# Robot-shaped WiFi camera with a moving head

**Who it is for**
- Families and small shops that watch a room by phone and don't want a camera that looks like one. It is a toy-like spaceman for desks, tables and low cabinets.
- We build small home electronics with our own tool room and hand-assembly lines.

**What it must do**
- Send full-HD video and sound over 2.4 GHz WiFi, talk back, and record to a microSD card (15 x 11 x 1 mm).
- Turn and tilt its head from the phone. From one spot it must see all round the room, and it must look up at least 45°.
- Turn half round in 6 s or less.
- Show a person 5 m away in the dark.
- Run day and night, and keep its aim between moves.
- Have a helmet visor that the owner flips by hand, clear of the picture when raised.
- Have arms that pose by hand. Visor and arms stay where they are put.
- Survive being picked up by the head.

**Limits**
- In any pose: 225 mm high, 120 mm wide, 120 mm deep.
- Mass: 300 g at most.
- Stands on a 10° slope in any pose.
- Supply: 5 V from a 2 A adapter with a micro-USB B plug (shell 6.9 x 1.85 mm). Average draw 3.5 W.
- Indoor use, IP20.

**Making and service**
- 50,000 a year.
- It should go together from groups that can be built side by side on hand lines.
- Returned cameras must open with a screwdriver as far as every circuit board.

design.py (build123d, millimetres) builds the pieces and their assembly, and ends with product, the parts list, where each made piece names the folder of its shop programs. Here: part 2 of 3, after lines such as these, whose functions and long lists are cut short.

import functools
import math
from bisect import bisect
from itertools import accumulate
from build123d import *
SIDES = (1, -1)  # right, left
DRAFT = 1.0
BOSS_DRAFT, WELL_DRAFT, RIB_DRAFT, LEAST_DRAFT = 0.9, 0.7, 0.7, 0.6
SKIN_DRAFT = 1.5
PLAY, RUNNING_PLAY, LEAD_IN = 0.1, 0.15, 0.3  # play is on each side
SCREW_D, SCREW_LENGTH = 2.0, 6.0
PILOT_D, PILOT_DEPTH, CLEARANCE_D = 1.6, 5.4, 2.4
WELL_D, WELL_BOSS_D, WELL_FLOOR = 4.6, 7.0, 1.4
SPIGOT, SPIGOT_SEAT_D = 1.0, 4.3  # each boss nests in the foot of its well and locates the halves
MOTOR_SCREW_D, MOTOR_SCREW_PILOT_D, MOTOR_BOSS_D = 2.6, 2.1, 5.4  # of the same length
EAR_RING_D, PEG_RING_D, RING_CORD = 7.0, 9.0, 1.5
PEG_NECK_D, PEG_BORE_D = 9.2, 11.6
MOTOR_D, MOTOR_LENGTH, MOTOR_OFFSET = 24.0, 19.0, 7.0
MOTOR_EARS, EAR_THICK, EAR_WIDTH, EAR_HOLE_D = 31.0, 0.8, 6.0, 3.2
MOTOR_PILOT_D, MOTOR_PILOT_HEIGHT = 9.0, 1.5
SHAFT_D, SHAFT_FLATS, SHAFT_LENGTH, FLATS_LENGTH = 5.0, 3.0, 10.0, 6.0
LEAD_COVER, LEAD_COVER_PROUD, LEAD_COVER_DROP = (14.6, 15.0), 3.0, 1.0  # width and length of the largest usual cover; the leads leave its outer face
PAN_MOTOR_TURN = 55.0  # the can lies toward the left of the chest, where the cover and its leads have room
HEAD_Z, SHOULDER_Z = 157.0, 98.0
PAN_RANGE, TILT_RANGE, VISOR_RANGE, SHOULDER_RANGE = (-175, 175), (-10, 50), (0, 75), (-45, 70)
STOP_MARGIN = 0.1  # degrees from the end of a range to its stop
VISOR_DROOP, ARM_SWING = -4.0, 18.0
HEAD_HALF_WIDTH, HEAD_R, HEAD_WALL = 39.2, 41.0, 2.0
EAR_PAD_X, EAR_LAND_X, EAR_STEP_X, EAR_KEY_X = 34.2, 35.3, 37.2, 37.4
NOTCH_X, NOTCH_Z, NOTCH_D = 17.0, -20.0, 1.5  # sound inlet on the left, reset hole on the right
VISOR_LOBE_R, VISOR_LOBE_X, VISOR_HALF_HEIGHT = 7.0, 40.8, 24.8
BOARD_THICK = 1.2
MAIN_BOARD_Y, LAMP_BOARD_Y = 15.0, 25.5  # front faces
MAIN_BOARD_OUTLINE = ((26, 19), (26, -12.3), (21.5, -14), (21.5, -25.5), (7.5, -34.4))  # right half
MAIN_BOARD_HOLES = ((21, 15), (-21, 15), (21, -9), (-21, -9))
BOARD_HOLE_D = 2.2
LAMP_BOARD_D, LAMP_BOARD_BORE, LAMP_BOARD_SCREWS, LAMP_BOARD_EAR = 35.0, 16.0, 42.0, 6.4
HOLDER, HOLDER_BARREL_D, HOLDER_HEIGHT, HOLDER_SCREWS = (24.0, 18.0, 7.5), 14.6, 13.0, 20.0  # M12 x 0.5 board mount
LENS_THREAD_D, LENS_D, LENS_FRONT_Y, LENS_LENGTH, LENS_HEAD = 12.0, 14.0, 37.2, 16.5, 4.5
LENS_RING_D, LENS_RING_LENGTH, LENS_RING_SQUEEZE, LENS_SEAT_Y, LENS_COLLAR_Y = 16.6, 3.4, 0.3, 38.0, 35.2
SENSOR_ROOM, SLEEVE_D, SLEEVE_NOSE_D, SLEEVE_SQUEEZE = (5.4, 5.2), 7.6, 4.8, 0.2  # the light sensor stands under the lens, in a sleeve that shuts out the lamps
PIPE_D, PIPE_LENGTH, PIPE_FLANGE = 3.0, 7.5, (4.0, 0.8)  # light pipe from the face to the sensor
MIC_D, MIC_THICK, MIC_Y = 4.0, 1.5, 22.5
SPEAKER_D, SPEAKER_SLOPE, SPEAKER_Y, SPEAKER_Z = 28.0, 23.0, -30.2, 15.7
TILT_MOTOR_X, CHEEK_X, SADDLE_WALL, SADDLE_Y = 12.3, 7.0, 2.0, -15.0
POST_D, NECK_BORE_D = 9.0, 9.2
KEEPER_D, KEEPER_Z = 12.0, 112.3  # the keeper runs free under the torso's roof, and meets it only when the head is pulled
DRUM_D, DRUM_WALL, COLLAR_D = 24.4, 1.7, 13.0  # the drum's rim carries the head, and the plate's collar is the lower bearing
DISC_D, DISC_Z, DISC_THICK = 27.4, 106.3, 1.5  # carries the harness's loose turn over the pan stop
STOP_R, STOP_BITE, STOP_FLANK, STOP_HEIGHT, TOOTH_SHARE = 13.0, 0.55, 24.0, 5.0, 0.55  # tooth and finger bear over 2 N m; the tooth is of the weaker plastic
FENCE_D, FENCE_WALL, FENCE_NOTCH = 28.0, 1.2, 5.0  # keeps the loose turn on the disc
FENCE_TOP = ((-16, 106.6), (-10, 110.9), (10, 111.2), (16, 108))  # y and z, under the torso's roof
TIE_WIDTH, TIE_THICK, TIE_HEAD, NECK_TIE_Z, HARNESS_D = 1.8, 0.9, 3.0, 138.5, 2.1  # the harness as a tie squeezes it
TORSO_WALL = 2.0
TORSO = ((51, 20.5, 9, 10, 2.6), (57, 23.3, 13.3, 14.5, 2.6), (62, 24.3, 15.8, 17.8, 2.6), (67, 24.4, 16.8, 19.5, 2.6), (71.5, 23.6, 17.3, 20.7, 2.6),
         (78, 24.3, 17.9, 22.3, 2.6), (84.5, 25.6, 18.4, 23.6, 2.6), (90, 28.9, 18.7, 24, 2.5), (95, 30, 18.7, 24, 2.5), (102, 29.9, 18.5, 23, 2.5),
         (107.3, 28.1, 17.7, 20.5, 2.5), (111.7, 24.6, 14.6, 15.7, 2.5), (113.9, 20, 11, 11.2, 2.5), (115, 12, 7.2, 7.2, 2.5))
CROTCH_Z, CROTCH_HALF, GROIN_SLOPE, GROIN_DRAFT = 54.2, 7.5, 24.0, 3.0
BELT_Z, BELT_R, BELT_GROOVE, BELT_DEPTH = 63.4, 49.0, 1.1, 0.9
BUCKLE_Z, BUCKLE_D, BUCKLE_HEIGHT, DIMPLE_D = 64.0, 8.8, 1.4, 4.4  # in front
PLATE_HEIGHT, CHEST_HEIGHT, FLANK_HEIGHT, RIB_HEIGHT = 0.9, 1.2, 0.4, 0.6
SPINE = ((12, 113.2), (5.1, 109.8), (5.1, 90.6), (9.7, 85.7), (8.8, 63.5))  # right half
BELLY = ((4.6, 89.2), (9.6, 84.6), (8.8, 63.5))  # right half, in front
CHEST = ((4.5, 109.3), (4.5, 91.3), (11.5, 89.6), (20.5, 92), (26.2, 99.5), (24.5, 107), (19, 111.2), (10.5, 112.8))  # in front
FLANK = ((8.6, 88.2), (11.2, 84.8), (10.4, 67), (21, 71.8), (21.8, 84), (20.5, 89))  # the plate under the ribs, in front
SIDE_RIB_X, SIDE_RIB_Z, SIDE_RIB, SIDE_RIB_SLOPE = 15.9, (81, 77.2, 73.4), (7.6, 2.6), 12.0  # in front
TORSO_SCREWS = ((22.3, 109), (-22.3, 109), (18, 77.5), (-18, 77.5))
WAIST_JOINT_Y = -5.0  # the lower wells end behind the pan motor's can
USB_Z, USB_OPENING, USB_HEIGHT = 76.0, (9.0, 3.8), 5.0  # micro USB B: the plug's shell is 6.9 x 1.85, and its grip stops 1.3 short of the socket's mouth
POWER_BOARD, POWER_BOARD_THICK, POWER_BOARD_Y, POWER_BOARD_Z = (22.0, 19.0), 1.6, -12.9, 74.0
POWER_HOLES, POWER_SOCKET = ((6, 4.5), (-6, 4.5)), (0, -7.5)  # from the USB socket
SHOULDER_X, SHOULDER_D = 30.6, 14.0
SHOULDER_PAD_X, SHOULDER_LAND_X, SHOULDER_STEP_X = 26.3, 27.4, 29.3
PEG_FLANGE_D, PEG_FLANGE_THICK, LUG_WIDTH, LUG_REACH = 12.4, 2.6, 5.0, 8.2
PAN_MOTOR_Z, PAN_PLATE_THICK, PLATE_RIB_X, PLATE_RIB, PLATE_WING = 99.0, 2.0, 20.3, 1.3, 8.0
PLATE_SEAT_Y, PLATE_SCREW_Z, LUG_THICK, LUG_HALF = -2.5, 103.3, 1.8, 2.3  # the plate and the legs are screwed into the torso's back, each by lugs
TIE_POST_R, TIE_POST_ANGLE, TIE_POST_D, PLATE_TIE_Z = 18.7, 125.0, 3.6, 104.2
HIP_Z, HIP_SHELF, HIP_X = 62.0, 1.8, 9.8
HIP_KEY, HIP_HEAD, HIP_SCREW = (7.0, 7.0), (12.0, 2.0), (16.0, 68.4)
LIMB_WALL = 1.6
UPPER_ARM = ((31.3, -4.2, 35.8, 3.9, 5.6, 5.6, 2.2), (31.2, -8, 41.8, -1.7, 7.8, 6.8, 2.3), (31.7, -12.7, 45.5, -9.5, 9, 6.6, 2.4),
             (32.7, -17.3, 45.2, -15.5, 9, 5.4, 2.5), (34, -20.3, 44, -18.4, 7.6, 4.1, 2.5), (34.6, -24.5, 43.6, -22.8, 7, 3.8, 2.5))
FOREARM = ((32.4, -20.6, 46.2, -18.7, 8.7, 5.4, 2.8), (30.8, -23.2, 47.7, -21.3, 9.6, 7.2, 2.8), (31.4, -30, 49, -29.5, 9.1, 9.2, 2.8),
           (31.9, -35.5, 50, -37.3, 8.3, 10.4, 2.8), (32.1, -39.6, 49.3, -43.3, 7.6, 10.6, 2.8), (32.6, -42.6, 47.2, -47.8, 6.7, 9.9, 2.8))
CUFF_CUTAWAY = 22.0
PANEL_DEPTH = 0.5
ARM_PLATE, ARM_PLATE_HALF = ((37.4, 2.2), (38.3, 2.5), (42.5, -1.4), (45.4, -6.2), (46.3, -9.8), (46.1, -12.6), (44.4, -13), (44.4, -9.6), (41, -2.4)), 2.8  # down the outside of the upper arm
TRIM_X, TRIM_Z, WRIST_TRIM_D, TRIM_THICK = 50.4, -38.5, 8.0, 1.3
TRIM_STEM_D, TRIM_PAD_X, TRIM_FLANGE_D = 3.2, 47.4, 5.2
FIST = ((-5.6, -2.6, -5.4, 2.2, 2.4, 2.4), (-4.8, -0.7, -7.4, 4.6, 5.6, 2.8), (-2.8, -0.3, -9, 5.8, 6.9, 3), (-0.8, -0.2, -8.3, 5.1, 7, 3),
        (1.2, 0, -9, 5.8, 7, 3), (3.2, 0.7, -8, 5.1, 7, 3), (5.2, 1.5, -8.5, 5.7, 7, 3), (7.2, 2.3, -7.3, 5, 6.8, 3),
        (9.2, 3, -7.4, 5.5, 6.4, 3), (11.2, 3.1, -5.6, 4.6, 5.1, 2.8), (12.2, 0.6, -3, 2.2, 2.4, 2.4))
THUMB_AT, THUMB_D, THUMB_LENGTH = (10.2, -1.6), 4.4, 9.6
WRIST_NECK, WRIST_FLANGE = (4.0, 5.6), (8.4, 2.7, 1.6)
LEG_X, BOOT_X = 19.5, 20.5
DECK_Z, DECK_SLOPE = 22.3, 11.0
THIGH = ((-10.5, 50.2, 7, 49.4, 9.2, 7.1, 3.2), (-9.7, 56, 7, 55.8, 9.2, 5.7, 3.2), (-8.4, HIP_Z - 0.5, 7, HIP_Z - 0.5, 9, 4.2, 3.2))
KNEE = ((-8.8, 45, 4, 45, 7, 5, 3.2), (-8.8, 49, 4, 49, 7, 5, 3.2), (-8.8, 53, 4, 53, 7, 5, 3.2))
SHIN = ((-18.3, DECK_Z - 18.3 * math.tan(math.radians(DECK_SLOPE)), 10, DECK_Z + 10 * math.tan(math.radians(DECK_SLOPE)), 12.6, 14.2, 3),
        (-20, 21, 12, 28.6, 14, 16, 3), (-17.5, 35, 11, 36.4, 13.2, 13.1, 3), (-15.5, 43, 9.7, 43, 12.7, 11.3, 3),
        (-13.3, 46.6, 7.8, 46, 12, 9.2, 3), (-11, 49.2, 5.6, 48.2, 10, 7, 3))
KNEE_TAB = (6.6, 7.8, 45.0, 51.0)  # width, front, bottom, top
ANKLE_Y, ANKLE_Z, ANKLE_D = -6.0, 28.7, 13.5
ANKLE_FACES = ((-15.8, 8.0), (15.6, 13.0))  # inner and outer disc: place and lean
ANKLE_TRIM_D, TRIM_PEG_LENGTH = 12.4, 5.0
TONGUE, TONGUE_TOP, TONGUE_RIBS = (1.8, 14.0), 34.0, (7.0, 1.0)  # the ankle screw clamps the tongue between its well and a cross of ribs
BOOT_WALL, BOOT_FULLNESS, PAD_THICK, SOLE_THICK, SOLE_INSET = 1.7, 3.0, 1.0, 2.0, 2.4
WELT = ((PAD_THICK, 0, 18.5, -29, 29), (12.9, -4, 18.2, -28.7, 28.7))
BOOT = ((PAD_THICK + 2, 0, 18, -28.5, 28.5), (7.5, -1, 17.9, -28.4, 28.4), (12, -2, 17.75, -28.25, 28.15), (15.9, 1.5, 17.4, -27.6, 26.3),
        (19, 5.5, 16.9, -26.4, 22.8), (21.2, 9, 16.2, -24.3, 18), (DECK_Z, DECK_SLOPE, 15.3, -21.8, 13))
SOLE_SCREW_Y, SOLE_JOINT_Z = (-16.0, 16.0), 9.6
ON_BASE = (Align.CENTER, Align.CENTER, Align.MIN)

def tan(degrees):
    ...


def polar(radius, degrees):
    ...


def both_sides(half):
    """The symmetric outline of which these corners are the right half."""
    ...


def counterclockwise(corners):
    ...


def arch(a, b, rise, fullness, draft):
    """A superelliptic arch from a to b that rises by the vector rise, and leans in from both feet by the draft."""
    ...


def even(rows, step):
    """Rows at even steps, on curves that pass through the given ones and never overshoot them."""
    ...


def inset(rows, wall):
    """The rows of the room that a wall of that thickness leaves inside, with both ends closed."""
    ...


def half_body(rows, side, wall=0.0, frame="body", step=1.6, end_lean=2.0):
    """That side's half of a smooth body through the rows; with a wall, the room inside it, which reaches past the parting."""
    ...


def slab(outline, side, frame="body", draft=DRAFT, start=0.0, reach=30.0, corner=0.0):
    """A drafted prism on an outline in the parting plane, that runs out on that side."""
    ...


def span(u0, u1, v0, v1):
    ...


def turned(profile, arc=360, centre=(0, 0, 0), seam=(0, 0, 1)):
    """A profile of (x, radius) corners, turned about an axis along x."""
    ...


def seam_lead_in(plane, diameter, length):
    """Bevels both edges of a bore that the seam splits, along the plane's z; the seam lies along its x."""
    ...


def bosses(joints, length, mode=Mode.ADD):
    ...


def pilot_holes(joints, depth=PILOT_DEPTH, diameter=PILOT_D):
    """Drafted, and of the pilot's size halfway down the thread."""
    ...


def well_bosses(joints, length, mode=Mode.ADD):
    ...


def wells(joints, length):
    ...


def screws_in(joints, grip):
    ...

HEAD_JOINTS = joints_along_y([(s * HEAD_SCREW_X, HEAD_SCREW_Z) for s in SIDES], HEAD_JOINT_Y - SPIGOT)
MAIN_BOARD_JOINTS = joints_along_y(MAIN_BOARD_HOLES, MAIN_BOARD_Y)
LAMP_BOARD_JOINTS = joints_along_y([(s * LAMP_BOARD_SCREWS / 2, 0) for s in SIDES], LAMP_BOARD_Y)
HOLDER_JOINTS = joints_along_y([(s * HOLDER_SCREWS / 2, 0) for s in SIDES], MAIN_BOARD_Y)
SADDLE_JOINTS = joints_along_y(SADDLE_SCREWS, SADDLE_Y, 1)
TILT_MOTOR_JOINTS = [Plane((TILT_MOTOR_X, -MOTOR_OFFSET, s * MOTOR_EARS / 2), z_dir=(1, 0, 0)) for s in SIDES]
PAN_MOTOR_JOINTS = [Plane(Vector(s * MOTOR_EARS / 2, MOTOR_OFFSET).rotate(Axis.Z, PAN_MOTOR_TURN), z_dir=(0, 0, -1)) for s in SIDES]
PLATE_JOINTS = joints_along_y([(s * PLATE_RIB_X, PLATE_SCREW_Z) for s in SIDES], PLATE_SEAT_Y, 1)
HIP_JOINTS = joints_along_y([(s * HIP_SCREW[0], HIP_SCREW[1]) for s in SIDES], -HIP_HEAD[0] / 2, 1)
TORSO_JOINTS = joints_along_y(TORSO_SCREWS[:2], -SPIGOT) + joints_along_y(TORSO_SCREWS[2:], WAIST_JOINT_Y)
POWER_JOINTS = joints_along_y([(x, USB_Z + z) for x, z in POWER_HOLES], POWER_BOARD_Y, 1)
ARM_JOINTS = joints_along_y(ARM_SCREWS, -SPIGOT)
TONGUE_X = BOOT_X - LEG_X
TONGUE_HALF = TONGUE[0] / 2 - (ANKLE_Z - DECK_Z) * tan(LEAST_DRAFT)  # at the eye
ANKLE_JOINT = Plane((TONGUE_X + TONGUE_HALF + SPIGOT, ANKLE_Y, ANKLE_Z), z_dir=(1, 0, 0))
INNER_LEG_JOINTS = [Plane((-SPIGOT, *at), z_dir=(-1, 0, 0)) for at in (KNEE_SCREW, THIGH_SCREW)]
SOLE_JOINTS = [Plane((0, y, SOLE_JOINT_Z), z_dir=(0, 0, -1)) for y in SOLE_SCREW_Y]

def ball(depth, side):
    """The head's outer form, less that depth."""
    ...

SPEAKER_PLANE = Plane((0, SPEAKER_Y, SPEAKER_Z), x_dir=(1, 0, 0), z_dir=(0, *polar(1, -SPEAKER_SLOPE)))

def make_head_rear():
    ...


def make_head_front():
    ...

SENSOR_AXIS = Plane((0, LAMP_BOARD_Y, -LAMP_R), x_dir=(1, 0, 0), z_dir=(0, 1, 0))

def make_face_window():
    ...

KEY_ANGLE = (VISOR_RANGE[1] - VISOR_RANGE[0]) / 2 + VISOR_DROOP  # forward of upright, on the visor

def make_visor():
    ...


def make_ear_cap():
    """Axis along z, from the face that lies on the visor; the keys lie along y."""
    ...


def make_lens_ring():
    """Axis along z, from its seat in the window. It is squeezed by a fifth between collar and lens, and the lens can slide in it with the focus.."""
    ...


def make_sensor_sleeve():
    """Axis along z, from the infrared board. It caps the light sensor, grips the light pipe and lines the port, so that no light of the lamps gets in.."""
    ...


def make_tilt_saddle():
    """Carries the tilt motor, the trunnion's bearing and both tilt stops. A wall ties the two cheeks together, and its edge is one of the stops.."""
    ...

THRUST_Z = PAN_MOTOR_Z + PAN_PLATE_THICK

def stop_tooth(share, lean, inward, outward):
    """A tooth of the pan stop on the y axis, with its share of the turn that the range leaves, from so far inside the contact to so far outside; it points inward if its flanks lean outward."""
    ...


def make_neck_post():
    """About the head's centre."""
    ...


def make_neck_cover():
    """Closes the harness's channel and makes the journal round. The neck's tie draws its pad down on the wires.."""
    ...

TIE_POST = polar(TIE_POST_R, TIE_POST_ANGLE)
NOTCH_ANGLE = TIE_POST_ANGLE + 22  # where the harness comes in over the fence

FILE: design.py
def make_pan_plate():
    """Carries the pan motor, the post's lower bearing, the pan stop, the fence and the harness's tie."""
    body, wing, fence = PLATE_RIB_X - PLATE_RIB / 2 - 2 * PLAY, PLATE_RIB_X + LUG_HALF, FENCE_D / 2 + FENCE_WALL
    floor, lug_face = Plane.XY.offset(PAN_PLATE_THICK), PLATE_SEAT_Y + LUG_THICK
    motor_bosses = [(j.origin.X, j.origin.Y) for j in PAN_MOTOR_JOINTS]
    with BuildPart() as ring:
        with Locations(floor):
            Cone(fence + 0.07, fence - 0.07, 11, align=ON_BASE)
            Cone(FENCE_D / 2 - 0.07, FENCE_D / 2 + 0.07, 11, align=ON_BASE, mode=Mode.SUBTRACT)
        with BuildSketch(Plane.YZ), Locations((0, -PAN_MOTOR_Z)):
            Polygon((FENCE_TOP[0][0], PAN_MOTOR_Z), (FENCE_TOP[-1][0], PAN_MOTOR_Z), *reversed(FENCE_TOP), align=None)
        extrude(amount=fence + 1, both=True, mode=Mode.INTERSECT)
        with BuildSketch(Plane.XY.offset(DISC_Z + DISC_THICK - PAN_MOTOR_Z)), PolarLocations(fence, 1, NOTCH_ANGLE):
            Rectangle(6, FENCE_NOTCH)
        extrude(amount=5, taper=-5, mode=Mode.SUBTRACT)
    with BuildPart() as plate:
        with BuildSketch():
            Polygon(*both_sides([(body - 8, -10), (body, -PLATE_WING), (wing - 0.6, -PLATE_WING), (wing + 0.3, PLATE_SEAT_Y - 1), (wing + 0.3, 4), (10, 11)]), align=None)
            Circle(fence + 0.4)
            with Locations(*motor_bosses):
                Circle(MOTOR_BOSS_D / 2 + 0.4)
            with PolarLocations(TIE_POST_R - 2, 1, TIE_POST_ANGLE):
                SlotCenterToCenter(4, TIE_POST_D + 0.6)
        extrude(amount=PAN_PLATE_THICK)
        add(ring.part)
        with BuildSketch(floor):  # tooth of the pan stop, backed by the fence and a motor boss
            Polygon(*stop_tooth(TOOTH_SHARE, STOP_FLANK, STOP_BITE, fence - STOP_R - 0.5), align=None)
        extrude(amount=STOP_HEIGHT, taper=LEAST_DRAFT)
        with Locations(floor):
            Cone(COLLAR_D / 2 + 0.08, COLLAR_D / 2, STOP_HEIGHT, align=ON_BASE)
            with Locations(*motor_bosses):
                Cone(MOTOR_BOSS_D / 2 + 0.05, MOTOR_BOSS_D / 2, PILOT_DEPTH - PAN_PLATE_THICK, align=ON_BASE)
            with Locations(TIE_POST):
                Cone(TIE_POST_D / 2 + 0.03, TIE_POST_D / 2 - 0.03, STOP_HEIGHT, align=ON_BASE)
        with BuildPart() as lugs:  # run in to the fence
            with BuildSketch(floor):
                Polygon(*span(fence - 0.6, wing, PLATE_SEAT_Y, lug_face), align=None)
            extrude(amount=PLATE_SCREW_Z + LUG_HALF - THRUST_Z, taper=LEAST_DRAFT)
            fillet(lugs.faces().sort_by(Axis.Z)[-1].edges().sort_by(Axis.X)[-1], LUG_HALF)
            mirror(about=Plane.YZ)
        bore = PAN_PLATE_THICK + STOP_HEIGHT
        Cone(NECK_BORE_D / 2 - 0.04, NECK_BORE_D / 2 + 0.04, bore, align=ON_BASE, mode=Mode.SUBTRACT)  # the motor's pilot and the post's foot share it
        with Locations((0, 0, bore - LEAD_IN)):
            Cone(NECK_BORE_D / 2, NECK_BORE_D / 2 + LEAD_IN, LEAD_IN, align=ON_BASE, mode=Mode.SUBTRACT)
        with Locations(*(Pos(0, 0, -PAN_MOTOR_Z) * Location(j) for j in PLATE_JOINTS)):
            Cylinder(CLEARANCE_D / 2, LUG_THICK, align=ON_BASE, mode=Mode.SUBTRACT)
        pilot_holes(PAN_MOTOR_JOINTS, diameter=MOTOR_SCREW_PILOT_D)
    return plate.part


# Torso


def torso_body(side, wall=0.0):
    return half_body(tuple((-half, z, half, z, back, front, n) for z, half, back, front, n in TORSO), side, wall, step=2.4)


def above_groin(side, wall=0.0):
    rise = wall / math.cos(math.radians(GROIN_SLOPE))
    return slab(both_sides([(CROTCH_HALF, CROTCH_Z + rise), (40, CROTCH_Z + rise + (40 - CROTCH_HALF) * tan(GROIN_SLOPE)), (40, 130)]), side, draft=GROIN_DRAFT, start=-1)


@functools.cache
def torso_openings(side):
    """Neck bore, shoulder bores and the notches for the thighs and their keys."""
    land = PEG_NECK_D / 2 + RUNNING_PLAY
    with BuildPart() as openings:
        add(turned([(SHOULDER_PAD_X - 0.5, 0), (SHOULDER_PAD_X - 0.5, land), (SHOULDER_LAND_X, land), (SHOULDER_LAND_X, PEG_BORE_D / 2),
                    (SHOULDER_X + 0.2, PEG_BORE_D / 2), (SHOULDER_X + 0.6, 0)], centre=(0, 0, SHOULDER_Z), seam=(0, -side, 0)))
        add(seam_lead_in(Plane((SHOULDER_LAND_X, 0, SHOULDER_Z), x_dir=(0, 0, 1), z_dir=(1, 0, 0)), PEG_BORE_D, SHOULDER_STEP_X - SHOULDER_LAND_X + 0.3))
        add(slab(span(LEG_X - HIP_KEY[0] - PLAY - LEAD_IN, LEG_X + PLAY + LEAD_IN, HIP_Z - 1.5, HIP_Z + HIP_SHELF + 1.5), side, draft=25, start=0, reach=1))
        add(slab(span(LEG_X - HIP_KEY[0] - PLAY, LEG_X + PLAY, HIP_Z - 1, HIP_Z + HIP_SHELF + 1), side, draft=RIB_DRAFT, start=-1, reach=HIP_KEY[1] / 2 + PLAY))
        add(slab(span(LEG_X - 4, 27, CROTCH_Z, HIP_Z - 0.03), side, start=-1, reach=10.2))
        mirror(about=Plane.YZ)
        with Locations((0, 0, KEEPER_Z - 1)):
            Cylinder(NECK_BORE_D / 2, 5, align=ON_BASE, rotation=(0, 0, -90 * side))
        add(seam_lead_in(Plane.XY.offset(KEEPER_Z - 1), NECK_BORE_D, 5))
    return openings.part


def hip_pockets(side):
    return [slab(span(s * HIP_X, s * 30, CROTCH_Z - 2, HIP_Z), side, draft=LEAST_DRAFT, start=-1) for s in SIDES]


def relief(side, height, outlines, corner, base=0.0):
    """Plates with bevelled edges that stand proud of the torso's skin, or of a plate of that height."""
    skin = torso_body(side)

    def rim(edges, grow, lift=0.0, level=None):
        curves = []
        for edge in edges:
            shares = [k / 4 for k in range(5)] if edge.length > 2.5 else [0, 0.5, 1]
            flat = [edge @ t + (edge % t).cross(Vector(0, 0, 1)) * grow for t in shares]
            depths = [level or lift + max(side * hit.Y for hit, _ in skin.find_intersection_points(Axis((p.X, 0, p.Y), (0, side, 0)))) for p in flat]
            curves.append(Edge.make_spline([Vector(p.X, side * depth, p.Y) for p, depth in zip(flat, depths)], parameters=shares))
        return Wire(curves)

    with BuildPart() as plates:
        for outline in outlines:
            rounded = Wire.make_polygon(counterclockwise(outline))
            edges = rounded.fillet_2d(corner, rounded.vertices()).order_edges()
            foot, crown = 0.3 * height, -1.3 * height
            add(Solid.make_loft([rim(edges, foot, level=2), rim(edges, foot, base - 0.3 * height), rim(edges, crown, base + 1.3 * height), rim(edges, crown, level=30)], ruled=True))
        add(Pos(0, side * (base + height), 0) * skin, mode=Mode.INTERSECT)
    return plates.part


def torso_half(side, plates):
    """The outside with its plates, less the room with all that both halves share."""
    with BuildPart() as groove:
        with BuildSketch(Plane.YZ):
            with BuildLine():
                Polyline(*((side * y, BELT_Z + s * (BELT_GROOVE / 2 + y * tan(DRAFT))) for y, s in ((-1, 1), (26, 1), (26, -1), (-1, -1))), close=True)
            make_face()
        revolve(axis=Axis((0, 0, BELT_Z + BELT_R), (0, 1, 0)), revolution_arc=70)
    belt = groove.part.rotate(Axis((0, 0, BELT_Z + BELT_R), (0, 1, 0)), -35) - torso_body(side, BELT_DEPTH)
    swing = math.radians(ARM_SWING + SHOULDER_RANGE[side > 0] + side * STOP_MARGIN)
    touch = LUG_REACH - 1
    stop_y = touch * math.sin(swing) + side * LUG_WIDTH / 2 * math.cos(swing)
    stop_z = SHOULDER_Z - touch * math.cos(swing) + side * LUG_WIDTH / 2 * math.sin(swing)
    with BuildPart() as fittings:
        add(slab(span(SHOULDER_PAD_X, 33, SHOULDER_Z - PEG_BORE_D / 2 - 1.6, SHOULDER_Z + PEG_BORE_D / 2 + 1.6), side, draft=-RIB_DRAFT, start=-1))
        add(slab(span(SHOULDER_PAD_X - PEG_FLANGE_THICK, SHOULDER_PAD_X + 1, stop_z - 0.02, stop_z + 1.8), side, draft=-RIB_DRAFT, start=min(abs(stop_y), PEG_FLANGE_D / 2 + 0.4), reach=20))
        if side < 0:
            with BuildPart():  # the rib whose slot takes the plate's wing; it ties the plate's boss to the well above
                add(slab(span(PLATE_RIB_X - PLATE_RIB / 2, PLATE_RIB_X + PLATE_RIB / 2, PAN_MOTOR_Z - 2.2, TORSO_SCREWS[0][1] - 2), side, draft=-RIB_DRAFT, start=-PLATE_SEAT_Y))
                with BuildSketch(Plane.YZ.offset(PLATE_RIB_X)):
                    Polygon((PLATE_SEAT_Y, PAN_MOTOR_Z - 2 * LEAD_IN), (PLATE_SEAT_Y, THRUST_Z + LEAD_IN), (PLATE_SEAT_Y - 1, THRUST_Z + PLAY), (-PLATE_WING - LEAD_IN, THRUST_Z + 0.02),
                            (-PLATE_WING - LEAD_IN, PAN_MOTOR_Z), (PLATE_SEAT_Y - 1, PAN_MOTOR_Z - 0.05), align=None)
                extrude(amount=2, both=True, mode=Mode.SUBTRACT)
        add(slab(span(HIP_X - LIMB_WALL, 30, CROTCH_Z - 6, HIP_Z + HIP_SHELF), side, draft=-RIB_DRAFT, start=-1))
        mirror(about=Plane.YZ)
        if side < 0:
            well_bosses(TORSO_JOINTS, 20)
            bosses(POWER_JOINTS + HIP_JOINTS, 9)
            bosses(PLATE_JOINTS, 14)
        else:
            bosses(TORSO_JOINTS, 28)
    with BuildPart() as room:
        add(torso_body(side, TORSO_WALL))
        add(above_groin(side, TORSO_WALL), mode=Mode.INTERSECT)
        add(fittings.part, mode=Mode.SUBTRACT)
    with BuildPart() as pockets:
        add(hip_pockets(side))
        add(torso_body(side, TORSO_WALL), mode=Mode.INTERSECT)
    shoulder = [(26, 0), (26, SHOULDER_D / 2), (SHOULDER_X - 0.25, SHOULDER_D / 2), (SHOULDER_X, PEG_NECK_D / 2), (SHOULDER_X, 0)]
    with BuildPart() as half:
        add(torso_body(side))
        add(above_groin(side), mode=Mode.INTERSECT)
        add([turned([(s * x, r) for x, r in shoulder], 180, (0, 0, SHOULDER_Z), (0, 0, -side)) for s in SIDES])
        for plate in plates:
            add(plate)
        add(belt, mode=Mode.SUBTRACT)
        add(room.part, mode=Mode.SUBTRACT)
        add(pockets.part, mode=Mode.SUBTRACT)
        add(torso_openings(side), mode=Mode.SUBTRACT)
    return half.part


def make_torso_back():
    with BuildPart() as back:
        add(torso_half(-1, [relief(-1, PLATE_HEIGHT, [both_sides(SPINE)], 1.3)]))
        wells(TORSO_JOINTS, 22)
        pilot_holes(POWER_JOINTS, SCREW_LENGTH - POWER_BOARD_THICK + 0.5)
        pilot_holes(HIP_JOINTS + PLATE_JOINTS)
        with BuildSketch(Plane.XZ.offset(-POWER_BOARD_Y)), Locations((0, USB_Z)):
            RectangleRounded(*USB_OPENING, 1.2)
        extrude(amount=10, mode=Mode.SUBTRACT)
    return back.part


def make_torso_front():
    chest, flanks = ([[(s * x, z) for x, z in outline] for s in SIDES] for outline in (CHEST, FLANK))
    length, width = SIDE_RIB
    ribs = [[(s * (SIDE_RIB_X + u), z + v + u * tan(SIDE_RIB_SLOPE)) for u, v in span(-length / 2, length / 2, -width / 2, width / 2)] for s in SIDES for z in SIDE_RIB_Z]
    with BuildPart() as buckle:
        with Locations(Plane((0, 0, BUCKLE_Z), z_dir=(0, 1, 0))):
            Cone(BUCKLE_D / 2 + 2, BUCKLE_D / 2 - 0.5, 24, align=ON_BASE)
        add(Pos(0, BUCKLE_HEIGHT, 0) * torso_body(1), mode=Mode.INTERSECT)
        add(torso_body(1, TORSO_WALL - 0.6), mode=Mode.SUBTRACT)
    with BuildPart() as front:
        add(torso_half(1, [relief(1, CHEST_HEIGHT, chest, 3.5), relief(1, PLATE_HEIGHT, [both_sides(BELLY)], 1.4),
                           relief(1, FLANK_HEIGHT, flanks, 0.8), relief(1, RIB_HEIGHT, ribs, 0.9, FLANK_HEIGHT)]))
        add(buckle.part)
        with Locations((0, 22.3, BUCKLE_Z - 1)):
            Sphere(DIMPLE_D * 0.75, mode=Mode.SUBTRACT)
        bosses(TORSO_JOINTS[:2], SPIGOT)
        bosses(TORSO_JOINTS[2:], -WAIST_JOINT_Y)
        pilot_holes(TORSO_JOINTS[:2])
        pilot_holes(TORSO_JOINTS[2:], 16)
    return front.part


# Arms and hands


def arm_bodies(side, wall=0.0):
    return [half_body(UPPER_ARM, side, wall), half_body(FOREARM, side, wall, end_lean=CUFF_CUTAWAY if side > 0 else 2.0)]


CUFF_INNER, CUFF_OUTER = Vector(FOREARM[-1][0], 0, FOREARM[-1][1]), Vector(FOREARM[-1][2], 0, FOREARM[-1][3])
WRIST = Plane((CUFF_INNER + CUFF_OUTER) / 2, x_dir=CUFF_OUTER - CUFF_INNER, z_dir=(CUFF_OUTER - CUFF_INNER).cross(Vector(0, 1, 0)))


@functools.cache
def arm_openings(side):
    """The core of the shoulder, the slot for the hand and the hole for the trim."""
    with BuildPart() as openings:
        add(turned([(SHOULDER_PAD_X - 3.2, 0), (SHOULDER_PAD_X - 3.2, 1.4), (SHOULDER_X + 1.6, 1.4), (SHOULDER_X + 1.9, 2.9), (SHOULDER_X + 4.6, 2), (SHOULDER_X + 4.8, 0)], seam=(0, -side, 0)))
        add(turned([(TRIM_PAD_X - 0.5, 0), (TRIM_PAD_X - 0.5, TRIM_STEM_D / 2 + PLAY), (TRIM_X + 1, TRIM_STEM_D / 2 + PLAY), (TRIM_X + 1, 0)], centre=(0, 0, TRIM_Z), seam=(0, -side, 0)))
        with Locations(WRIST.offset(1.2)):
            Box(WRIST_NECK[0] + (2 * PLAY if side < 0 else 0.9), WRIST_NECK[1] + 2 * PLAY, 4.6)
    return openings.part


def arm_panel(side):
    """The sunk panel on the forearm's inner side, less the ribs that stand in it."""
    if side > 0:
        outline, ribs = [(27, -24.6), (42.2, -26.8), (42.4, -52), (27, -52)], [span(26, 38.3, -33.4, -30), span(26, 38, -38.2, -36)]
    else:
        outline, ribs = [(27, -24.6), (38.4, -26.6), (38.4, -41.6), (27, -38.6)], [[(26, z), (40, z - 4.6), (40, z - 6.6), (26, z - 2)] for z in (-25.4, -29.3, -33.2)]
    with BuildPart() as panel:
        add(slab(outline, side, draft=-DRAFT, start=-1, reach=13, corner=4 if side > 0 else 1))
        add([slab(rib, side, start=-1, reach=13, corner=0.8) for rib in ribs], mode=Mode.SUBTRACT)
        add(arm_bodies(side, PANEL_DEPTH)[1], mode=Mode.SUBTRACT)
    return panel.part


@functools.cache
def arm_half(side):
    flange, face, journal = SHOULDER_PAD_X - 0.2, SHOULDER_X + 0.15, PEG_BORE_D / 2 - RUNNING_PLAY
    peg = [(flange - PEG_FLANGE_THICK, 0), (flange - PEG_FLANGE_THICK + 0.1, PEG_FLANGE_D / 2), (flange - 0.05, PEG_FLANGE_D / 2), (flange, PEG_NECK_D / 2),
           (SHOULDER_STEP_X, PEG_NECK_D / 2), (SHOULDER_STEP_X, journal), (face, journal), (face + 0.1, 6.5), (face + 2.4, 5.8), (face + 6.6, 3), (face + 6.8, 0)]
    with BuildPart() as fittings:
        add(slab(span(TRIM_PAD_X, 52, TRIM_Z - 3.5, TRIM_Z + 3.5), side, draft=-RIB_DRAFT, start=-1))
        if side < 0:
            well_bosses(ARM_JOINTS, 12)
        else:
            bosses(ARM_JOINTS, 13)
    with BuildPart() as room:
        add(arm_bodies(side, LIMB_WALL))
        add(fittings.part, mode=Mode.SUBTRACT)
    with BuildPart() as half:
        add(arm_bodies(side))
        add(arm_panel(side), mode=Mode.SUBTRACT)
        add(turned(peg, 180, seam=(0, 0, -side)))
        add(slab(span(flange - PEG_FLANGE_THICK + 0.2, flange - 0.3, -LUG_REACH, -3), side, draft=0, reach=LUG_WIDTH / 2))
        add(turned([(47, 0), (47, WRIST_TRIM_D / 2 + 1.6), (TRIM_X - 0.1, WRIST_TRIM_D / 2 + 0.7), (TRIM_X, 0)], 180, (0, 0, TRIM_Z), (0, 0, -side)))
        add(slab(ARM_PLATE, side, draft=3, reach=ARM_PLATE_HALF))
        if side < 0:
            add(slab([(37.6, -21.6), (43.4, -20.8), (42.9, -17), (37.1, -17.8)], side, draft=3, start=6, reach=10.2, corner=0.8))  # elbow pad
        add(room.part, mode=Mode.SUBTRACT)
        add(arm_openings(side), mode=Mode.SUBTRACT)
        if side < 0:
            wells(ARM_JOINTS, 12)
        else:
            bosses(ARM_JOINTS, SPIGOT)
            pilot_holes(ARM_JOINTS[:1])
            pilot_holes(ARM_JOINTS[1:], 8)
    return half.part


def other_hand(piece):
    with BuildPart() as left:
        add(piece.mirror(Plane.YZ))
    return left.part


def make_right_arm_front():
    return arm_half(1)


def make_right_arm_back():
    return arm_half(-1)


def make_left_arm_front():
    return other_hand(arm_half(1))


def make_left_arm_back():
    return other_hand(arm_half(-1))


@functools.cache
def palm_hollow():
    """The room inside the curled fingers."""
    return slab([(-2.4, -6), (7.4, -5), (7.4, -0.8), (4, -1.4), (-2.4, -2.4)], -1, "leg", -DRAFT, -4.2, 12, corner=1.2)


@functools.cache
def make_right_hand():
    """About the wrist: x outward, z up the arm."""
    rows = even([(y, top, y, bottom, inward, outward, n) for y, top, bottom, inward, outward, n in FIST], 0.8)
    ends = [(Vector(0, r[0], r[1]), Vector(0, r[2], r[3])) for r in rows]
    with BuildPart() as hand:
        add(Solid.make_loft([Wire([arch(a, b, Vector(r[5], 0, 0), r[6], SKIN_DRAFT), arch(b, a, Vector(-r[4], 0, 0), r[6], SKIN_DRAFT)]) for r, (a, b) in zip(rows, ends)]))
        with BuildSketch(Plane((0, *THUMB_AT))) as thumb:
            Polygon((-THUMB_LENGTH, 0), (2.6, 0), (2.6, THUMB_D / 2 - 0.1), (0, THUMB_D / 2), (-THUMB_LENGTH, THUMB_D / 2 - 0.4), align=None)
            fillet([v for v in thumb.vertices() if v.Y > 0 and v.X != 0], 1.5)
        revolve(axis=Axis((0, *THUMB_AT), (1, 0, 0)))
        with Locations((0, 0, -1)):
            Box(*WRIST_NECK, 1 + LIMB_WALL + 0.25 + WRIST_FLANGE[2], align=ON_BASE)
        with Locations((0, -WRIST_NECK[1] / 2, LIMB_WALL + 0.25)):
            Box(*WRIST_FLANGE, align=(Align.CENTER, Align.MIN, Align.MIN))
        add(palm_hollow(), mode=Mode.SUBTRACT)
    return hand.part


def make_left_hand():
    return other_hand(make_right_hand())


def make_wrist_trim():
    """Axis along x, from the face that lies on the arm."""
    inner = TRIM_PAD_X - TRIM_X - 0.1
    with BuildPart() as trim:
        add(turned([(inner - 1.1, 0), (inner - 1.05, TRIM_FLANGE_D / 2), (inner, TRIM_FLANGE_D / 2), (inner, TRIM_STEM_D / 2), (0, TRIM_STEM_D / 2),
                    (0.05, WRIST_TRIM_D / 2), (TRIM_THICK - 0.1, WRIST_TRIM_D / 2), (TRIM_THICK + 0.1, 0)]))
        fillet(trim.edges().filter_by(GeomType.CIRCLE).sort_by(Axis.X)[-1], 0.6)
    return trim.part


# Legs and boots


def leg_bodies(side, wall=0.0):
    knee = KNEE if not wall else tuple((r[0], r[1] + grow, r[2], r[3] + grow, *r[4:]) for r, grow in zip(KNEE, (-2, 0, 2)))
    return [half_body(rows, side, wall, "leg", step) for rows, step in ((SHIN, 1.6), (knee, 3), (THIGH, 3))]


def ankle_face(side):
    x, lean = ANKLE_FACES[side > 0]
    return Plane((x, ANKLE_Y, ANKLE_Z), x_dir=(0, 1, 0), z_dir=(side * math.cos(math.radians(lean)), 0, math.sin(math.radians(lean))))


def ankle_disc(side, wall=0.0):
    with BuildPart() as disc:
        with Locations(Plane((side * 8, ANKLE_Y, ANKLE_Z), z_dir=(side, 0, 0))):
            Cone(ANKLE_D / 2 + 0.2 - wall, ANKLE_D / 2 - 0.1 - wall, 12, align=ON_BASE)
        split(bisect_by=ankle_face(side).offset(-wall), keep=Keep.BOTTOM)
    return disc.part


@functools.cache
def leg_opening(side):
    """The slot for the boot's tongue in the outer half, the core of the hip key in the inner."""
    if side > 0:
        return slab(span(ANKLE_Y - TONGUE[1] / 2 - PLAY, ANKLE_Y + TONGUE[1] / 2 + PLAY, DECK_Z - 5, DECK_Z + 3.5), 1, "leg", 0, -1, TONGUE_X + TONGUE[0] / 2 + PLAY)
    return slab(span(-HIP_KEY[1] / 2 + LIMB_WALL, HIP_KEY[1] / 2 - LIMB_WALL, HIP_Z - 2.4, HIP_Z + HIP_SHELF + 0.6), -1, "leg", DRAFT, -1, HIP_KEY[0] - LIMB_WALL)


HIP_EYE = Plane((HIP_SCREW[0] - LEG_X, -HIP_HEAD[0] / 2, HIP_SCREW[1]), z_dir=(0, 1, 0))


def hip_key():
    """Its jaws wedge on the torso's shelf, and its lug is screwed to a boss in the torso's back.."""
    neck, head, low, high = HIP_KEY[1] / 2, HIP_HEAD[0] / 2, HIP_Z - 0.05, HIP_Z + HIP_SHELF + 0.06
    top = high + HIP_HEAD[1]
    with BuildPart() as key:
        with BuildSketch(Plane.YZ):
            Polygon(*both_sides([(head - 1, HIP_Z - 1), (head - 1, low - LEAD_IN / 2), (head - 1.5, low), (neck, low), (neck, high), (head - 1, high), (head, high + LEAD_IN), (head, top)]), align=None)
            with Locations((-head, top)):
                Rectangle(LUG_THICK, HIP_SCREW[1] + LUG_HALF - top, align=(Align.MIN, Align.MIN))
        extrude(amount=HIP_KEY[0], dir=(-1, 0, 0), taper=LEAST_DRAFT)
        with Locations(HIP_EYE):
            Cylinder(CLEARANCE_D / 2, LUG_THICK, align=ON_BASE, mode=Mode.SUBTRACT)
    return key.part


@functools.cache
def leg_half(side):
    reach, rib = (size / 2 for size in TONGUE_RIBS)
    jaw = TONGUE_X - TONGUE_HALF
    with BuildPart() as cross:
        for y, z in ((reach, rib), (rib, reach)):
            add(slab(span(ANKLE_Y - y, ANKLE_Y + y, ANKLE_Z - z, ANKLE_Z + z), -1, "leg", -LEAST_DRAFT, -jaw, 18))
    with BuildPart() as room:
        add([*leg_bodies(side, LIMB_WALL), ankle_disc(side, LIMB_WALL)])
        well_bosses([ANKLE_JOINT] if side > 0 else INNER_LEG_JOINTS, 18, Mode.SUBTRACT)
        bosses(INNER_LEG_JOINTS if side > 0 else [ANKLE_JOINT], 22, Mode.SUBTRACT)
        if side < 0:
            add(cross.part, mode=Mode.SUBTRACT)
    tab_width, tab_front, tab_bottom, tab_top = KNEE_TAB
    with BuildPart() as half:
        add([*leg_bodies(side), ankle_disc(side)])
        add(slab(span(3, tab_front, tab_bottom, tab_top), side, "leg", 2, reach=tab_width / 2 - side * 0.9))
        if side < 0:
            add(hip_key())
        add(room.part, mode=Mode.SUBTRACT)
        add(leg_opening(side), mode=Mode.SUBTRACT)
        if side > 0:
            wells([ANKLE_JOINT], 18)
            bosses(INNER_LEG_JOINTS, SPIGOT)
            pilot_holes(INNER_LEG_JOINTS[:1], 9)
            pilot_holes(INNER_LEG_JOINTS[1:])
        else:
            wells(INNER_LEG_JOINTS, 14)
            add(cross.part.split(Plane.YZ))
            bosses([ANKLE_JOINT.offset(-2 * PLAY)], ANKLE_JOINT.origin.X)  # stops short of its seat, so that the screw bears on the tongue
            pilot_holes([ANKLE_JOINT], 16)
    return half.part


def make_right_leg_outer():
    return leg_half(1)


def make_right_leg_inner():
    return leg_half(-1)


def make_left_leg_outer():
    return other_hand(leg_half(1))


def make_left_leg_inner():
    return other_hand(leg_half(-1))

def make_ankle_trim():
    """Covers the ankle screw. Its peg runs along -x from the middle of the face that lies on the leg."""
    face = Plane((0, 0, 0), x_dir=(0, 1, 0), z_dir=ankle_face(1).z_dir)
    mouth = WELL_D / 2 + (ANKLE_FACES[1][0] - ANKLE_JOINT.origin.X - WELL_FLOOR) * tan(WELL_DRAFT) - 0.03
    with BuildPart() as trim:
        with Locations(Plane.YZ):
            Cylinder(ANKLE_TRIM_D / 2, 8)
        split(bisect_by=face)
        split(bisect_by=face.offset(TRIM_THICK), keep=Keep.BOTTOM)
        fillet(trim.faces().sort_by(Axis((0, 0, 0), face.z_dir))[-1].edges(), 0.6)
        with Locations(Plane((0.7, 0, 0), z_dir=(-1, 0, 0))):
            Cone(mouth, mouth - TRIM_PEG_LENGTH * tan(WELL_DRAFT), TRIM_PEG_LENGTH, align=ON_BASE)
        with Locations(Plane((-0.4, 0, 0), z_dir=(-1, 0, 0))):
            Cone(1.2, 1.3, TRIM_PEG_LENGTH, align=ON_BASE, mode=Mode.SUBTRACT)
    return trim.part


def boot_outline(z, slope, half, heel, toe):
    a, b = Vector(0, heel, z + heel * tan(slope)), Vector(0, toe, z + toe * tan(slope))
    return Wire([arch(a, b, Vector(half, 0, 0), BOOT_FULLNESS, 0), arch(b, a, Vector(-half, 0, 0), BOOT_FULLNESS, 0)])


@functools.cache
def boot_body(wall=0.0):
    """The boot's outer form; with a wall, the room inside it, open below."""
    rows = [(heel, z + heel * tan(slope), toe, z + toe * tan(slope), half, half, slope) for z, slope, half, heel, toe in BOOT]
    if wall:
        rows = list(inset(rows, wall))
        rows[0] = (rows[0][0] - 0.1, PAD_THICK - 0.1, rows[0][2] + 0.1, PAD_THICK - 0.1, rows[0][4] + 0.1, *rows[0][5:])
    laid = [(math.degrees(math.atan2(z1 - z0, toe - heel)), heel, z0, toe, half) for heel, z0, toe, z1, half, *_ in even(rows, 2.4)]
    return Solid.make_loft([boot_outline(z0 - heel * tan(slope), slope, half, heel, toe) for slope, heel, z0, toe, half in laid])


def make_boot():
    with BuildPart() as room:
        add(boot_body(BOOT_WALL))
        bosses(SOLE_JOINTS, 24, Mode.SUBTRACT)
    with BuildPart() as boot:
        add(Solid.make_loft([boot_outline(*row) for row in WELT], ruled=True))
        add(boot_body())
        with BuildSketch(Plane.XY.offset(DECK_Z - 2.6)), Locations((0, ANKLE_Y)):  # tongue that the leg closes on
            Rectangle(TONGUE[0] + 0.05, TONGUE[1] + 0.05)
        extrude(amount=TONGUE_TOP - DECK_Z + 2.6, taper=LEAST_DRAFT)
        add(room.part, mode=Mode.SUBTRACT)
        with Locations(Plane((0, ANKLE_Y, ANKLE_Z), z_dir=(1, 0, 0))):
            Cylinder(SPIGOT_SEAT_D / 2, 4, mode=Mode.SUBTRACT)
        for joint, depth in zip(SOLE_JOINTS, (7.5, 11.5)):
            pilot_holes([joint], depth)
    return boot.part


def footprint(depth):
    """The boot's outline on the floor, less that depth."""
    _, _, half, heel, toe = WELT[0]
    return Face(boot_outline(0, 0, half - depth, heel + depth, toe - depth))


def make_sole():
    """Closes the boot from below.."""
    with BuildPart() as sole:
        with BuildSketch(Plane.XY.offset(PAD_THICK)):
            add(footprint(SOLE_INSET))
            split(bisect_by=Plane.XZ.offset(-WELT[0][3] - SOLE_INSET - 0.5), keep=Keep.BOTTOM)  # a flat for the gate's stub
        extrude(amount=SOLE_THICK)
        well_bosses(SOLE_JOINTS, SOLE_JOINT_Z + SPIGOT - PAD_THICK - 1)
        wells(SOLE_JOINTS, SOLE_JOINT_Z)
    return sole.part


def make_sole_pad():
    with BuildPart() as pad:
        with BuildSketch():
            add(footprint(0.6))
        extrude(amount=PAD_THICK)
    return pad.part


# Bare circuit boards


def make_main_board():
    """The lens side is up; x and y are the head's -x and z."""
    with BuildPart() as board:
        with BuildSketch() as outline:
            Polygon(*reversed(both_sides(MAIN_BOARD_OUTLINE)), align=None)
            fillet(outline.vertices(), 1.5)
            with Locations(*MAIN_BOARD_HOLES, *((s * HOLDER_SCREWS / 2, 0) for s in SIDES)):
                Circle(BOARD_HOLE_D / 2, mode=Mode.SUBTRACT)
        extrude(amount=BOARD_THICK)
    return board.part


def make_lamp_board():
    with BuildPart() as board:
        with BuildSketch() as outline:
            Circle(LAMP_BOARD_D / 2)
            SlotCenterToCenter(LAMP_BOARD_SCREWS, LAMP_BOARD_EAR)
            fillet([v for v in outline.vertices() if abs(math.hypot(v.X, v.Y) - LAMP_BOARD_D / 2) < 0.01], 1.5)
            Circle(LAMP_BOARD_BORE / 2, mode=Mode.SUBTRACT)
            with GridLocations(LAMP_BOARD_SCREWS, 0, 2, 1):
                Circle(BOARD_HOLE_D / 2, mode=Mode.SUBTRACT)
        extrude(amount=BOARD_THICK)
    return board.part


def make_power_board():
    """The socket's side is up, with the socket at the origin."""
    with BuildPart() as board:
        with BuildSketch():
            with Locations((0, POWER_BOARD_Z - USB_Z)):
                RectangleRounded(*POWER_BOARD, 2)
            with Locations(*POWER_HOLES):
                Circle(BOARD_HOLE_D / 2, mode=Mode.SUBTRACT)
        extrude(amount=POWER_BOARD_THICK)
    return board.part


# Bought parts


def tapping_screw(d):
    head_r, head = 0.95 * d, 0.83 * d
    with BuildPart() as screw:
        with BuildSketch(Plane.XZ):
            with BuildLine():
                Polyline((0, -SCREW_LENGTH), (0.1 * d, -SCREW_LENGTH), (d / 2, 0.8 * d - SCREW_LENGTH), (d / 2, 0), (head_r, 0), (head_r, 0.48 * d), (0.65 * d, head), (0, head), close=True)
            make_face()
        revolve(axis=Axis.Z)
        with BuildSketch(Plane.XY.offset(head)):
            Rectangle(d, d / 4)
            Rectangle(d / 4, d)
        extrude(amount=-0.45 * d, mode=Mode.SUBTRACT)
    return screw.part


def make_screw():
    return tapping_screw(SCREW_D)


def make_motor_screw():
    return tapping_screw(MOTOR_SCREW_D)


def o_ring(bore):
    with BuildPart() as ring:
        Torus((bore + RING_CORD) / 2, RING_CORD / 2)
    return ring.part


def make_visor_o_ring():
    return o_ring(EAR_RING_D)


def make_shoulder_o_ring():
    return o_ring(PEG_RING_D)


def cable_tie(bore, bundle=0.0):
    """Drawn tight and cut off, with its head toward y. A bundle lies beside the post, toward -y, and the strap bears on both."""
    with BuildSketch() as loop:
        Circle(bore / 2)
        if bundle:
            with Locations((0, -(bore + bundle) / 2)):
                Circle(bundle / 2)
            with BuildLine():
                lean = math.degrees(math.asin((bore - bundle) / (bore + bundle)))
                (x0, y0), (x1, y1) = polar(bore / 2, -lean), polar(bundle / 2, -lean)
                Polyline(*both_sides([(x0, y0), (x1, y1 - (bore + bundle) / 2)]), close=True)
            make_face()
    with BuildPart() as tie:
        extrude(offset(loop.sketch, TIE_THICK, mode=Mode.PRIVATE), amount=TIE_WIDTH / 2, both=True)
        with Locations((0, bore / 2 + 0.05, 0)):
            Box(TIE_HEAD, 3, TIE_HEAD, align=(Align.CENTER, Align.MIN, Align.CENTER))
        extrude(loop.sketch, amount=TIE_HEAD, both=True, mode=Mode.SUBTRACT)
    return tie.part


def make_neck_tie():
    return cable_tie(POST_D)


def make_plate_tie():
    return cable_tie(TIE_POST_D, HARNESS_D)


def make_light_pipe():
    """From the face of its flange."""
    with BuildPart() as pipe:
        Cylinder(PIPE_FLANGE[0] / 2, PIPE_FLANGE[1], align=ON_BASE)
        Cylinder(PIPE_D / 2, PIPE_LENGTH, align=ON_BASE)
        fillet(pipe.edges().sort_by(Axis.Z)[-1], 0.5)
    return pipe.part


LEAD_COVER_REACH = MOTOR_OFFSET + MOTOR_D / 2 + LEAD_COVER_PROUD


def make_stepper_case():
    """The shaft points up from the mounting face; can and lead cover lie toward -y."""
    with BuildPart() as case:
        with BuildSketch(), Locations((0, -MOTOR_OFFSET)):
            Circle(MOTOR_D / 2)
        extrude(amount=-MOTOR_LENGTH)
        with BuildSketch(), Locations((0, -MOTOR_OFFSET)):
            SlotCenterToCenter(MOTOR_EARS, EAR_WIDTH)
            with GridLocations(MOTOR_EARS, 0, 2, 1):
                Circle(EAR_HOLE_D / 2, mode=Mode.SUBTRACT)
        extrude(amount=-EAR_THICK)
        with BuildSketch(Plane.XY.offset(-LEAD_COVER_DROP)), Locations((0, -LEAD_COVER_REACH)):
            RectangleRounded(LEAD_COVER[0], MOTOR_D / 2, 0.8, align=(Align.CENTER, Align.MIN))
        extrude(amount=-LEAD_COVER[1])
        Cylinder(MOTOR_PILOT_D / 2, MOTOR_PILOT_HEIGHT, align=ON_BASE)
        with Locations((0, 0, -3)):
            Cylinder(SHAFT_D / 2 + 0.03, 6, align=ON_BASE, mode=Mode.SUBTRACT)
    return case.part


def make_stepper_shaft():
    with BuildPart() as shaft:
        with Locations((0, 0, -3)):
            Cylinder(SHAFT_D / 2, 3 + SHAFT_LENGTH, align=ON_BASE)
        chamfer(shaft.edges().sort_by(Axis.Z)[-1], 0.4)
        with Locations(*((s * (SHAFT_FLATS / 2 + 1), 0, SHAFT_LENGTH - FLATS_LENGTH) for s in SIDES)):
            Box(2, SHAFT_D, FLATS_LENGTH, align=ON_BASE, mode=Mode.SUBTRACT)
    return shaft.part


def make_lens_holder():
    """M12 x 0.5 mount with its switched infrared filter; it stands on the board over the image sensor."""
    with BuildPart() as holder:
        with BuildSketch():
            RectangleRounded(*HOLDER[:2], 4)
        extrude(amount=HOLDER[2])
        Cylinder(HOLDER_BARREL_D / 2, HOLDER_HEIGHT, align=ON_BASE)
        Box(14, 14, 3, align=ON_BASE, mode=Mode.SUBTRACT)
        with Locations((0, 0, 4.5)):
            Cylinder(LENS_THREAD_D / 2, HOLDER_HEIGHT, align=ON_BASE, mode=Mode.SUBTRACT)
        Box(8, 8, 5, align=ON_BASE, mode=Mode.SUBTRACT)
        with GridLocations(HOLDER_SCREWS, 0, 2, 1):
            Cylinder(PILOT_D / 2, SCREW_LENGTH, align=ON_BASE, mode=Mode.SUBTRACT)
    return holder.part


def make_lens():
    """From its front face down."""
    with BuildPart() as lens:
        with BuildSketch(Plane.XZ):
            with BuildLine():
                Polyline((0, -0.3), (0, -LENS_LENGTH), (LENS_THREAD_D / 2, -LENS_LENGTH), (LENS_THREAD_D / 2, -LENS_HEAD), (LENS_D / 2, -LENS_HEAD), (LENS_D / 2, 0), (5, 0), (3.5, -1.2))
                TangentArc((0, -0.3), (3.5, -1.2), tangent=(1, 0))
            make_face()
        revolve(axis=Axis.Z)
    return lens.part


def make_speaker():
    """From the face of its rim back to the magnet."""
    with BuildPart() as speaker:
        with BuildSketch(Plane.XZ):
            with BuildLine():
                Polyline((0, 0.6), (6, 1.2), (SPEAKER_D / 2 - 1.6, 0.5), (SPEAKER_D / 2 - 1.6, 0), (SPEAKER_D / 2, 0), (SPEAKER_D / 2, 1.8), (7, 2.8), (7, 4.8), (0, 4.8), close=True)
            make_face()
        revolve(axis=Axis.Z)
    return speaker.part


def make_microphone():
    with BuildPart() as capsule:
        Cylinder(MIC_D / 2, MIC_THICK, align=ON_BASE)
    return capsule.part


def make_antenna():
    """A printed film, as it lies inside the crown."""
    with BuildPart() as film:
        add(ball(HEAD_WALL + 0.03, 1))
        add(ball(HEAD_WALL + 0.35, 1), mode=Mode.SUBTRACT)
        with Locations((0, 21.5, HEAD_R - 10)):
            Box(26, 8, 14, mode=Mode.INTERSECT)
    return film.part


# Places
HEAD = Pos(0, 0, HEAD_Z)
VISOR = HEAD * Rot(VISOR_DROOP, 0, 0)
ARM = Pos(0, 0, SHOULDER_Z) * Rot(ARM_SWING, 0, 0)
PAN_PLATE = Pos(0, 0, PAN_MOTOR_Z)
PAN_MOTOR = PAN_PLATE * Rot(0, 0, 180 + PAN_MOTOR_TURN)
PLATE_TIE = Pos(*TIE_POST, PLATE_TIE_Z) * Rot(0, 0, TIE_POST_ANGLE + 160)
TILT_MOTOR = HEAD * Pos(TILT_MOTOR_X, 0, 0) * Rot(0, -90, 0)


def facing_forward(y):
    return HEAD * Location(Plane((0, y, 0), x_dir=(-1, 0, 0), z_dir=(0, 1, 0)))


def mirrored(place, side):
    """The place of the left twin of something on the right whose own z is its axis."""
    plane = Plane(place)
    flip = lambda v: Vector(side * v.X, v.Y, v.Z)
    return Location(Plane(flip(plane.origin), x_dir=flip(plane.x_dir) * side, z_dir=flip(plane.z_dir)))


def along_x(x, side):
    return Location(Plane((side * x, 0, 0), x_dir=(0, side, 0), z_dir=(side, 0, 0)))


if __name__ == "__main__":
    screw, motor_screw, case, shaft = make_screw(), make_motor_screw(), make_stepper_case(), make_stepper_shaft()
    shoulder_o_ring, ear_cap, wrist_trim, ankle_trim = make_shoulder_o_ring(), make_ear_cap(), make_wrist_trim(), make_ankle_trim()
    boot, sole, pad = make_boot(), make_sole(), make_sole_pad()
    half_turn = {1: Rot(0, 0, 0), -1: Rot(0, 0, 180)}
    screws = {  # place of each screw, by what it holds
        "head": [HEAD * p for p in screws_in(HEAD_JOINTS, WELL_FLOOR)],
        "main board": [HEAD * p for p in screws_in(MAIN_BOARD_JOINTS, BOARD_THICK)],
        "lamp board": [HEAD * p for p in screws_in(LAMP_BOARD_JOINTS, BOARD_THICK)],
        "holder": [HEAD * p for p in screws_in(HOLDER_JOINTS, BOARD_THICK)],
        "saddle": [HEAD * p for p in screws_in(SADDLE_JOINTS, SADDLE_WALL)],
        "power board": screws_in(POWER_JOINTS, POWER_BOARD_THICK),
        "pan plate": screws_in(PLATE_JOINTS, LUG_THICK),
        "hips": screws_in(HIP_JOINTS, LUG_THICK),
        "torso": screws_in(TORSO_JOINTS, WELL_FLOOR),
        "right arm": [ARM * p for p in screws_in(ARM_JOINTS, WELL_FLOOR)],
        "left arm": [ARM * mirrored(p, -1) for p in screws_in(ARM_JOINTS, WELL_FLOOR)],
        **{f"{name} leg": [mirrored(Pos(LEG_X, 0, 0) * p, s) for p in screws_in([ANKLE_JOINT, *INNER_LEG_JOINTS], WELL_FLOOR)] for name, s in zip(("right", "left"), SIDES)},
        **{f"{name} sole": [Pos(s * BOOT_X, 0, 0) * p for p in screws_in(SOLE_JOINTS, WELL_FLOOR)] for name, s in zip(("right", "left"), SIDES)},
    }
    motor_screws = [frame * p for frame, joints in ((PAN_PLATE, PAN_MOTOR_JOINTS), (HEAD, TILT_MOTOR_JOINTS)) for p in screws_in(joints, EAR_THICK)]
    assembly = Compound(children=[
        make_torso_back(),  # Torso back-1
        make_torso_front(),  # Torso front-1
        Location(Plane((0, POWER_BOARD_Y + POWER_BOARD_THICK, USB_Z), x_dir=(1, 0, 0), z_dir=(0, -1, 0))) * make_power_board(),  # Power board-1
        PAN_PLATE * make_pan_plate(),  # Pan plate-1
        *[place * case for place in (PAN_MOTOR, TILT_MOTOR)],  # Stepper case
        *[place * shaft for place in (PAN_PLATE, TILT_MOTOR)],  # Stepper shaft
        HEAD * make_neck_post(),  # Neck post-1
        make_neck_cover(),  # Neck cover-1
        HEAD * make_tilt_saddle(),  # Tilt saddle-1
        HEAD * make_head_rear(),  # Head rear-1
        HEAD * make_head_front(),  # Head front-1
        HEAD * make_face_window(),  # Face window-1
        facing_forward(MAIN_BOARD_Y - BOARD_THICK) * make_main_board(),  # Main board-1
        facing_forward(LAMP_BOARD_Y - BOARD_THICK) * make_lamp_board(),  # Infrared board-1
        facing_forward(MAIN_BOARD_Y) * make_lens_holder(),  # Lens holder-1
        facing_forward(LENS_FRONT_Y) * make_lens(),  # Lens-1
        facing_forward(LENS_SEAT_Y) * Rot(180, 0, 0) * make_lens_ring(),  # Lens ring-1
        HEAD * Location(SENSOR_AXIS) * make_sensor_sleeve(),  # Sensor sleeve-1
        HEAD * Location(SENSOR_AXIS.offset(SENSOR_ROOM[1])) * make_light_pipe(),  # Light pipe-1
        Pos(-NOTCH_X, 0, NOTCH_Z) * facing_forward(MIC_Y) * make_microphone(),  # Microphone-1
        HEAD * Location(SPEAKER_PLANE) * make_speaker(),  # Speaker-1
        HEAD * make_antenna(),  # Antenna-1
        VISOR * make_visor(),  # Visor-1
        *[VISOR * Rot(-KEY_ANGLE, 0, 0) * along_x(VISOR_LOBE_X, s) * ear_cap for s in SIDES],  # Ear cap
        HEAD * along_x((EAR_LAND_X + EAR_STEP_X) / 2, 1) * make_visor_o_ring(),  # Visor O-ring-1
        *[ARM * along_x((SHOULDER_LAND_X + SHOULDER_STEP_X) / 2, s) * shoulder_o_ring for s in SIDES],  # Shoulder O-ring
        ARM * make_right_arm_front(),  # Right arm front-1
        ARM * make_right_arm_back(),  # Right arm back-1
        ARM * Location(WRIST) * make_right_hand(),  # Right hand-1
        ARM * make_left_arm_front(),  # Left arm front-1
        ARM * make_left_arm_back(),  # Left arm back-1
        ARM * mirrored(Location(WRIST), -1) * make_left_hand(),  # Left hand-1
        *[ARM * Pos(s * TRIM_X, 0, TRIM_Z) * half_turn[s] * wrist_trim for s in SIDES],  # Wrist trim
        Pos(LEG_X, 0, 0) * make_right_leg_outer(),  # Right leg outer-1
        Pos(LEG_X, 0, 0) * make_right_leg_inner(),  # Right leg inner-1
        Pos(-LEG_X, 0, 0) * make_left_leg_outer(),  # Left leg outer-1
        Pos(-LEG_X, 0, 0) * make_left_leg_inner(),  # Left leg inner-1
        *[Pos(s * (LEG_X + ANKLE_FACES[1][0]), ANKLE_Y, ANKLE_Z) * half_turn[s] * ankle_trim for s in SIDES],  # Ankle trim
        *[Pos(s * BOOT_X, 0, 0) * boot for s in SIDES],  # Boot
        *[Pos(s * BOOT_X, 0, 0) * sole for s in SIDES],  # Sole
        *[Pos(s * BOOT_X, 0, 0) * pad for s in SIDES],  # Sole pad
        *[place * screw for places in screws.values() for place in places],  # Screw
        *[place * motor_screw for place in motor_screws],  # Motor screw
        Pos(0, 0, NECK_TIE_Z) * make_neck_tie(),  # Neck tie-1
        PLATE_TIE * make_plate_tie(),  # Plate tie-1
    ])

    numbers = iter(range(1, 100))
    held = {what: [f"Screw-{next(numbers)}" for _ in places] for what, places in screws.items()}
    held |= {"pan motor": ["Motor screw-1", "Motor screw-2"], "tilt motor": ["Motor screw-3", "Motor screw-4"]}
    X, Y, Z = [1, 0, 0], [0, 1, 0], [0, 0, 1]

    def made(name, material, finish):
        return {name: {"folder": name.lower().replace(" ", "_"), "material": material, "finish": finish}}

    def put(copies, way=None, travel=30, sign=1):
        copies = [copies] if isinstance(copies, str) else copies
        return {"put": copies, **({"from": [sign * v for v in way], "travel": travel} if way else {})}

    def arm_copies(name, n):
        return [f"{name} arm front-1", f"{name} arm back-1", f"{name} hand-1", f"Wrist trim-{n}", f"Shoulder O-ring-{n}", *held[f"{name.lower()} arm"]]
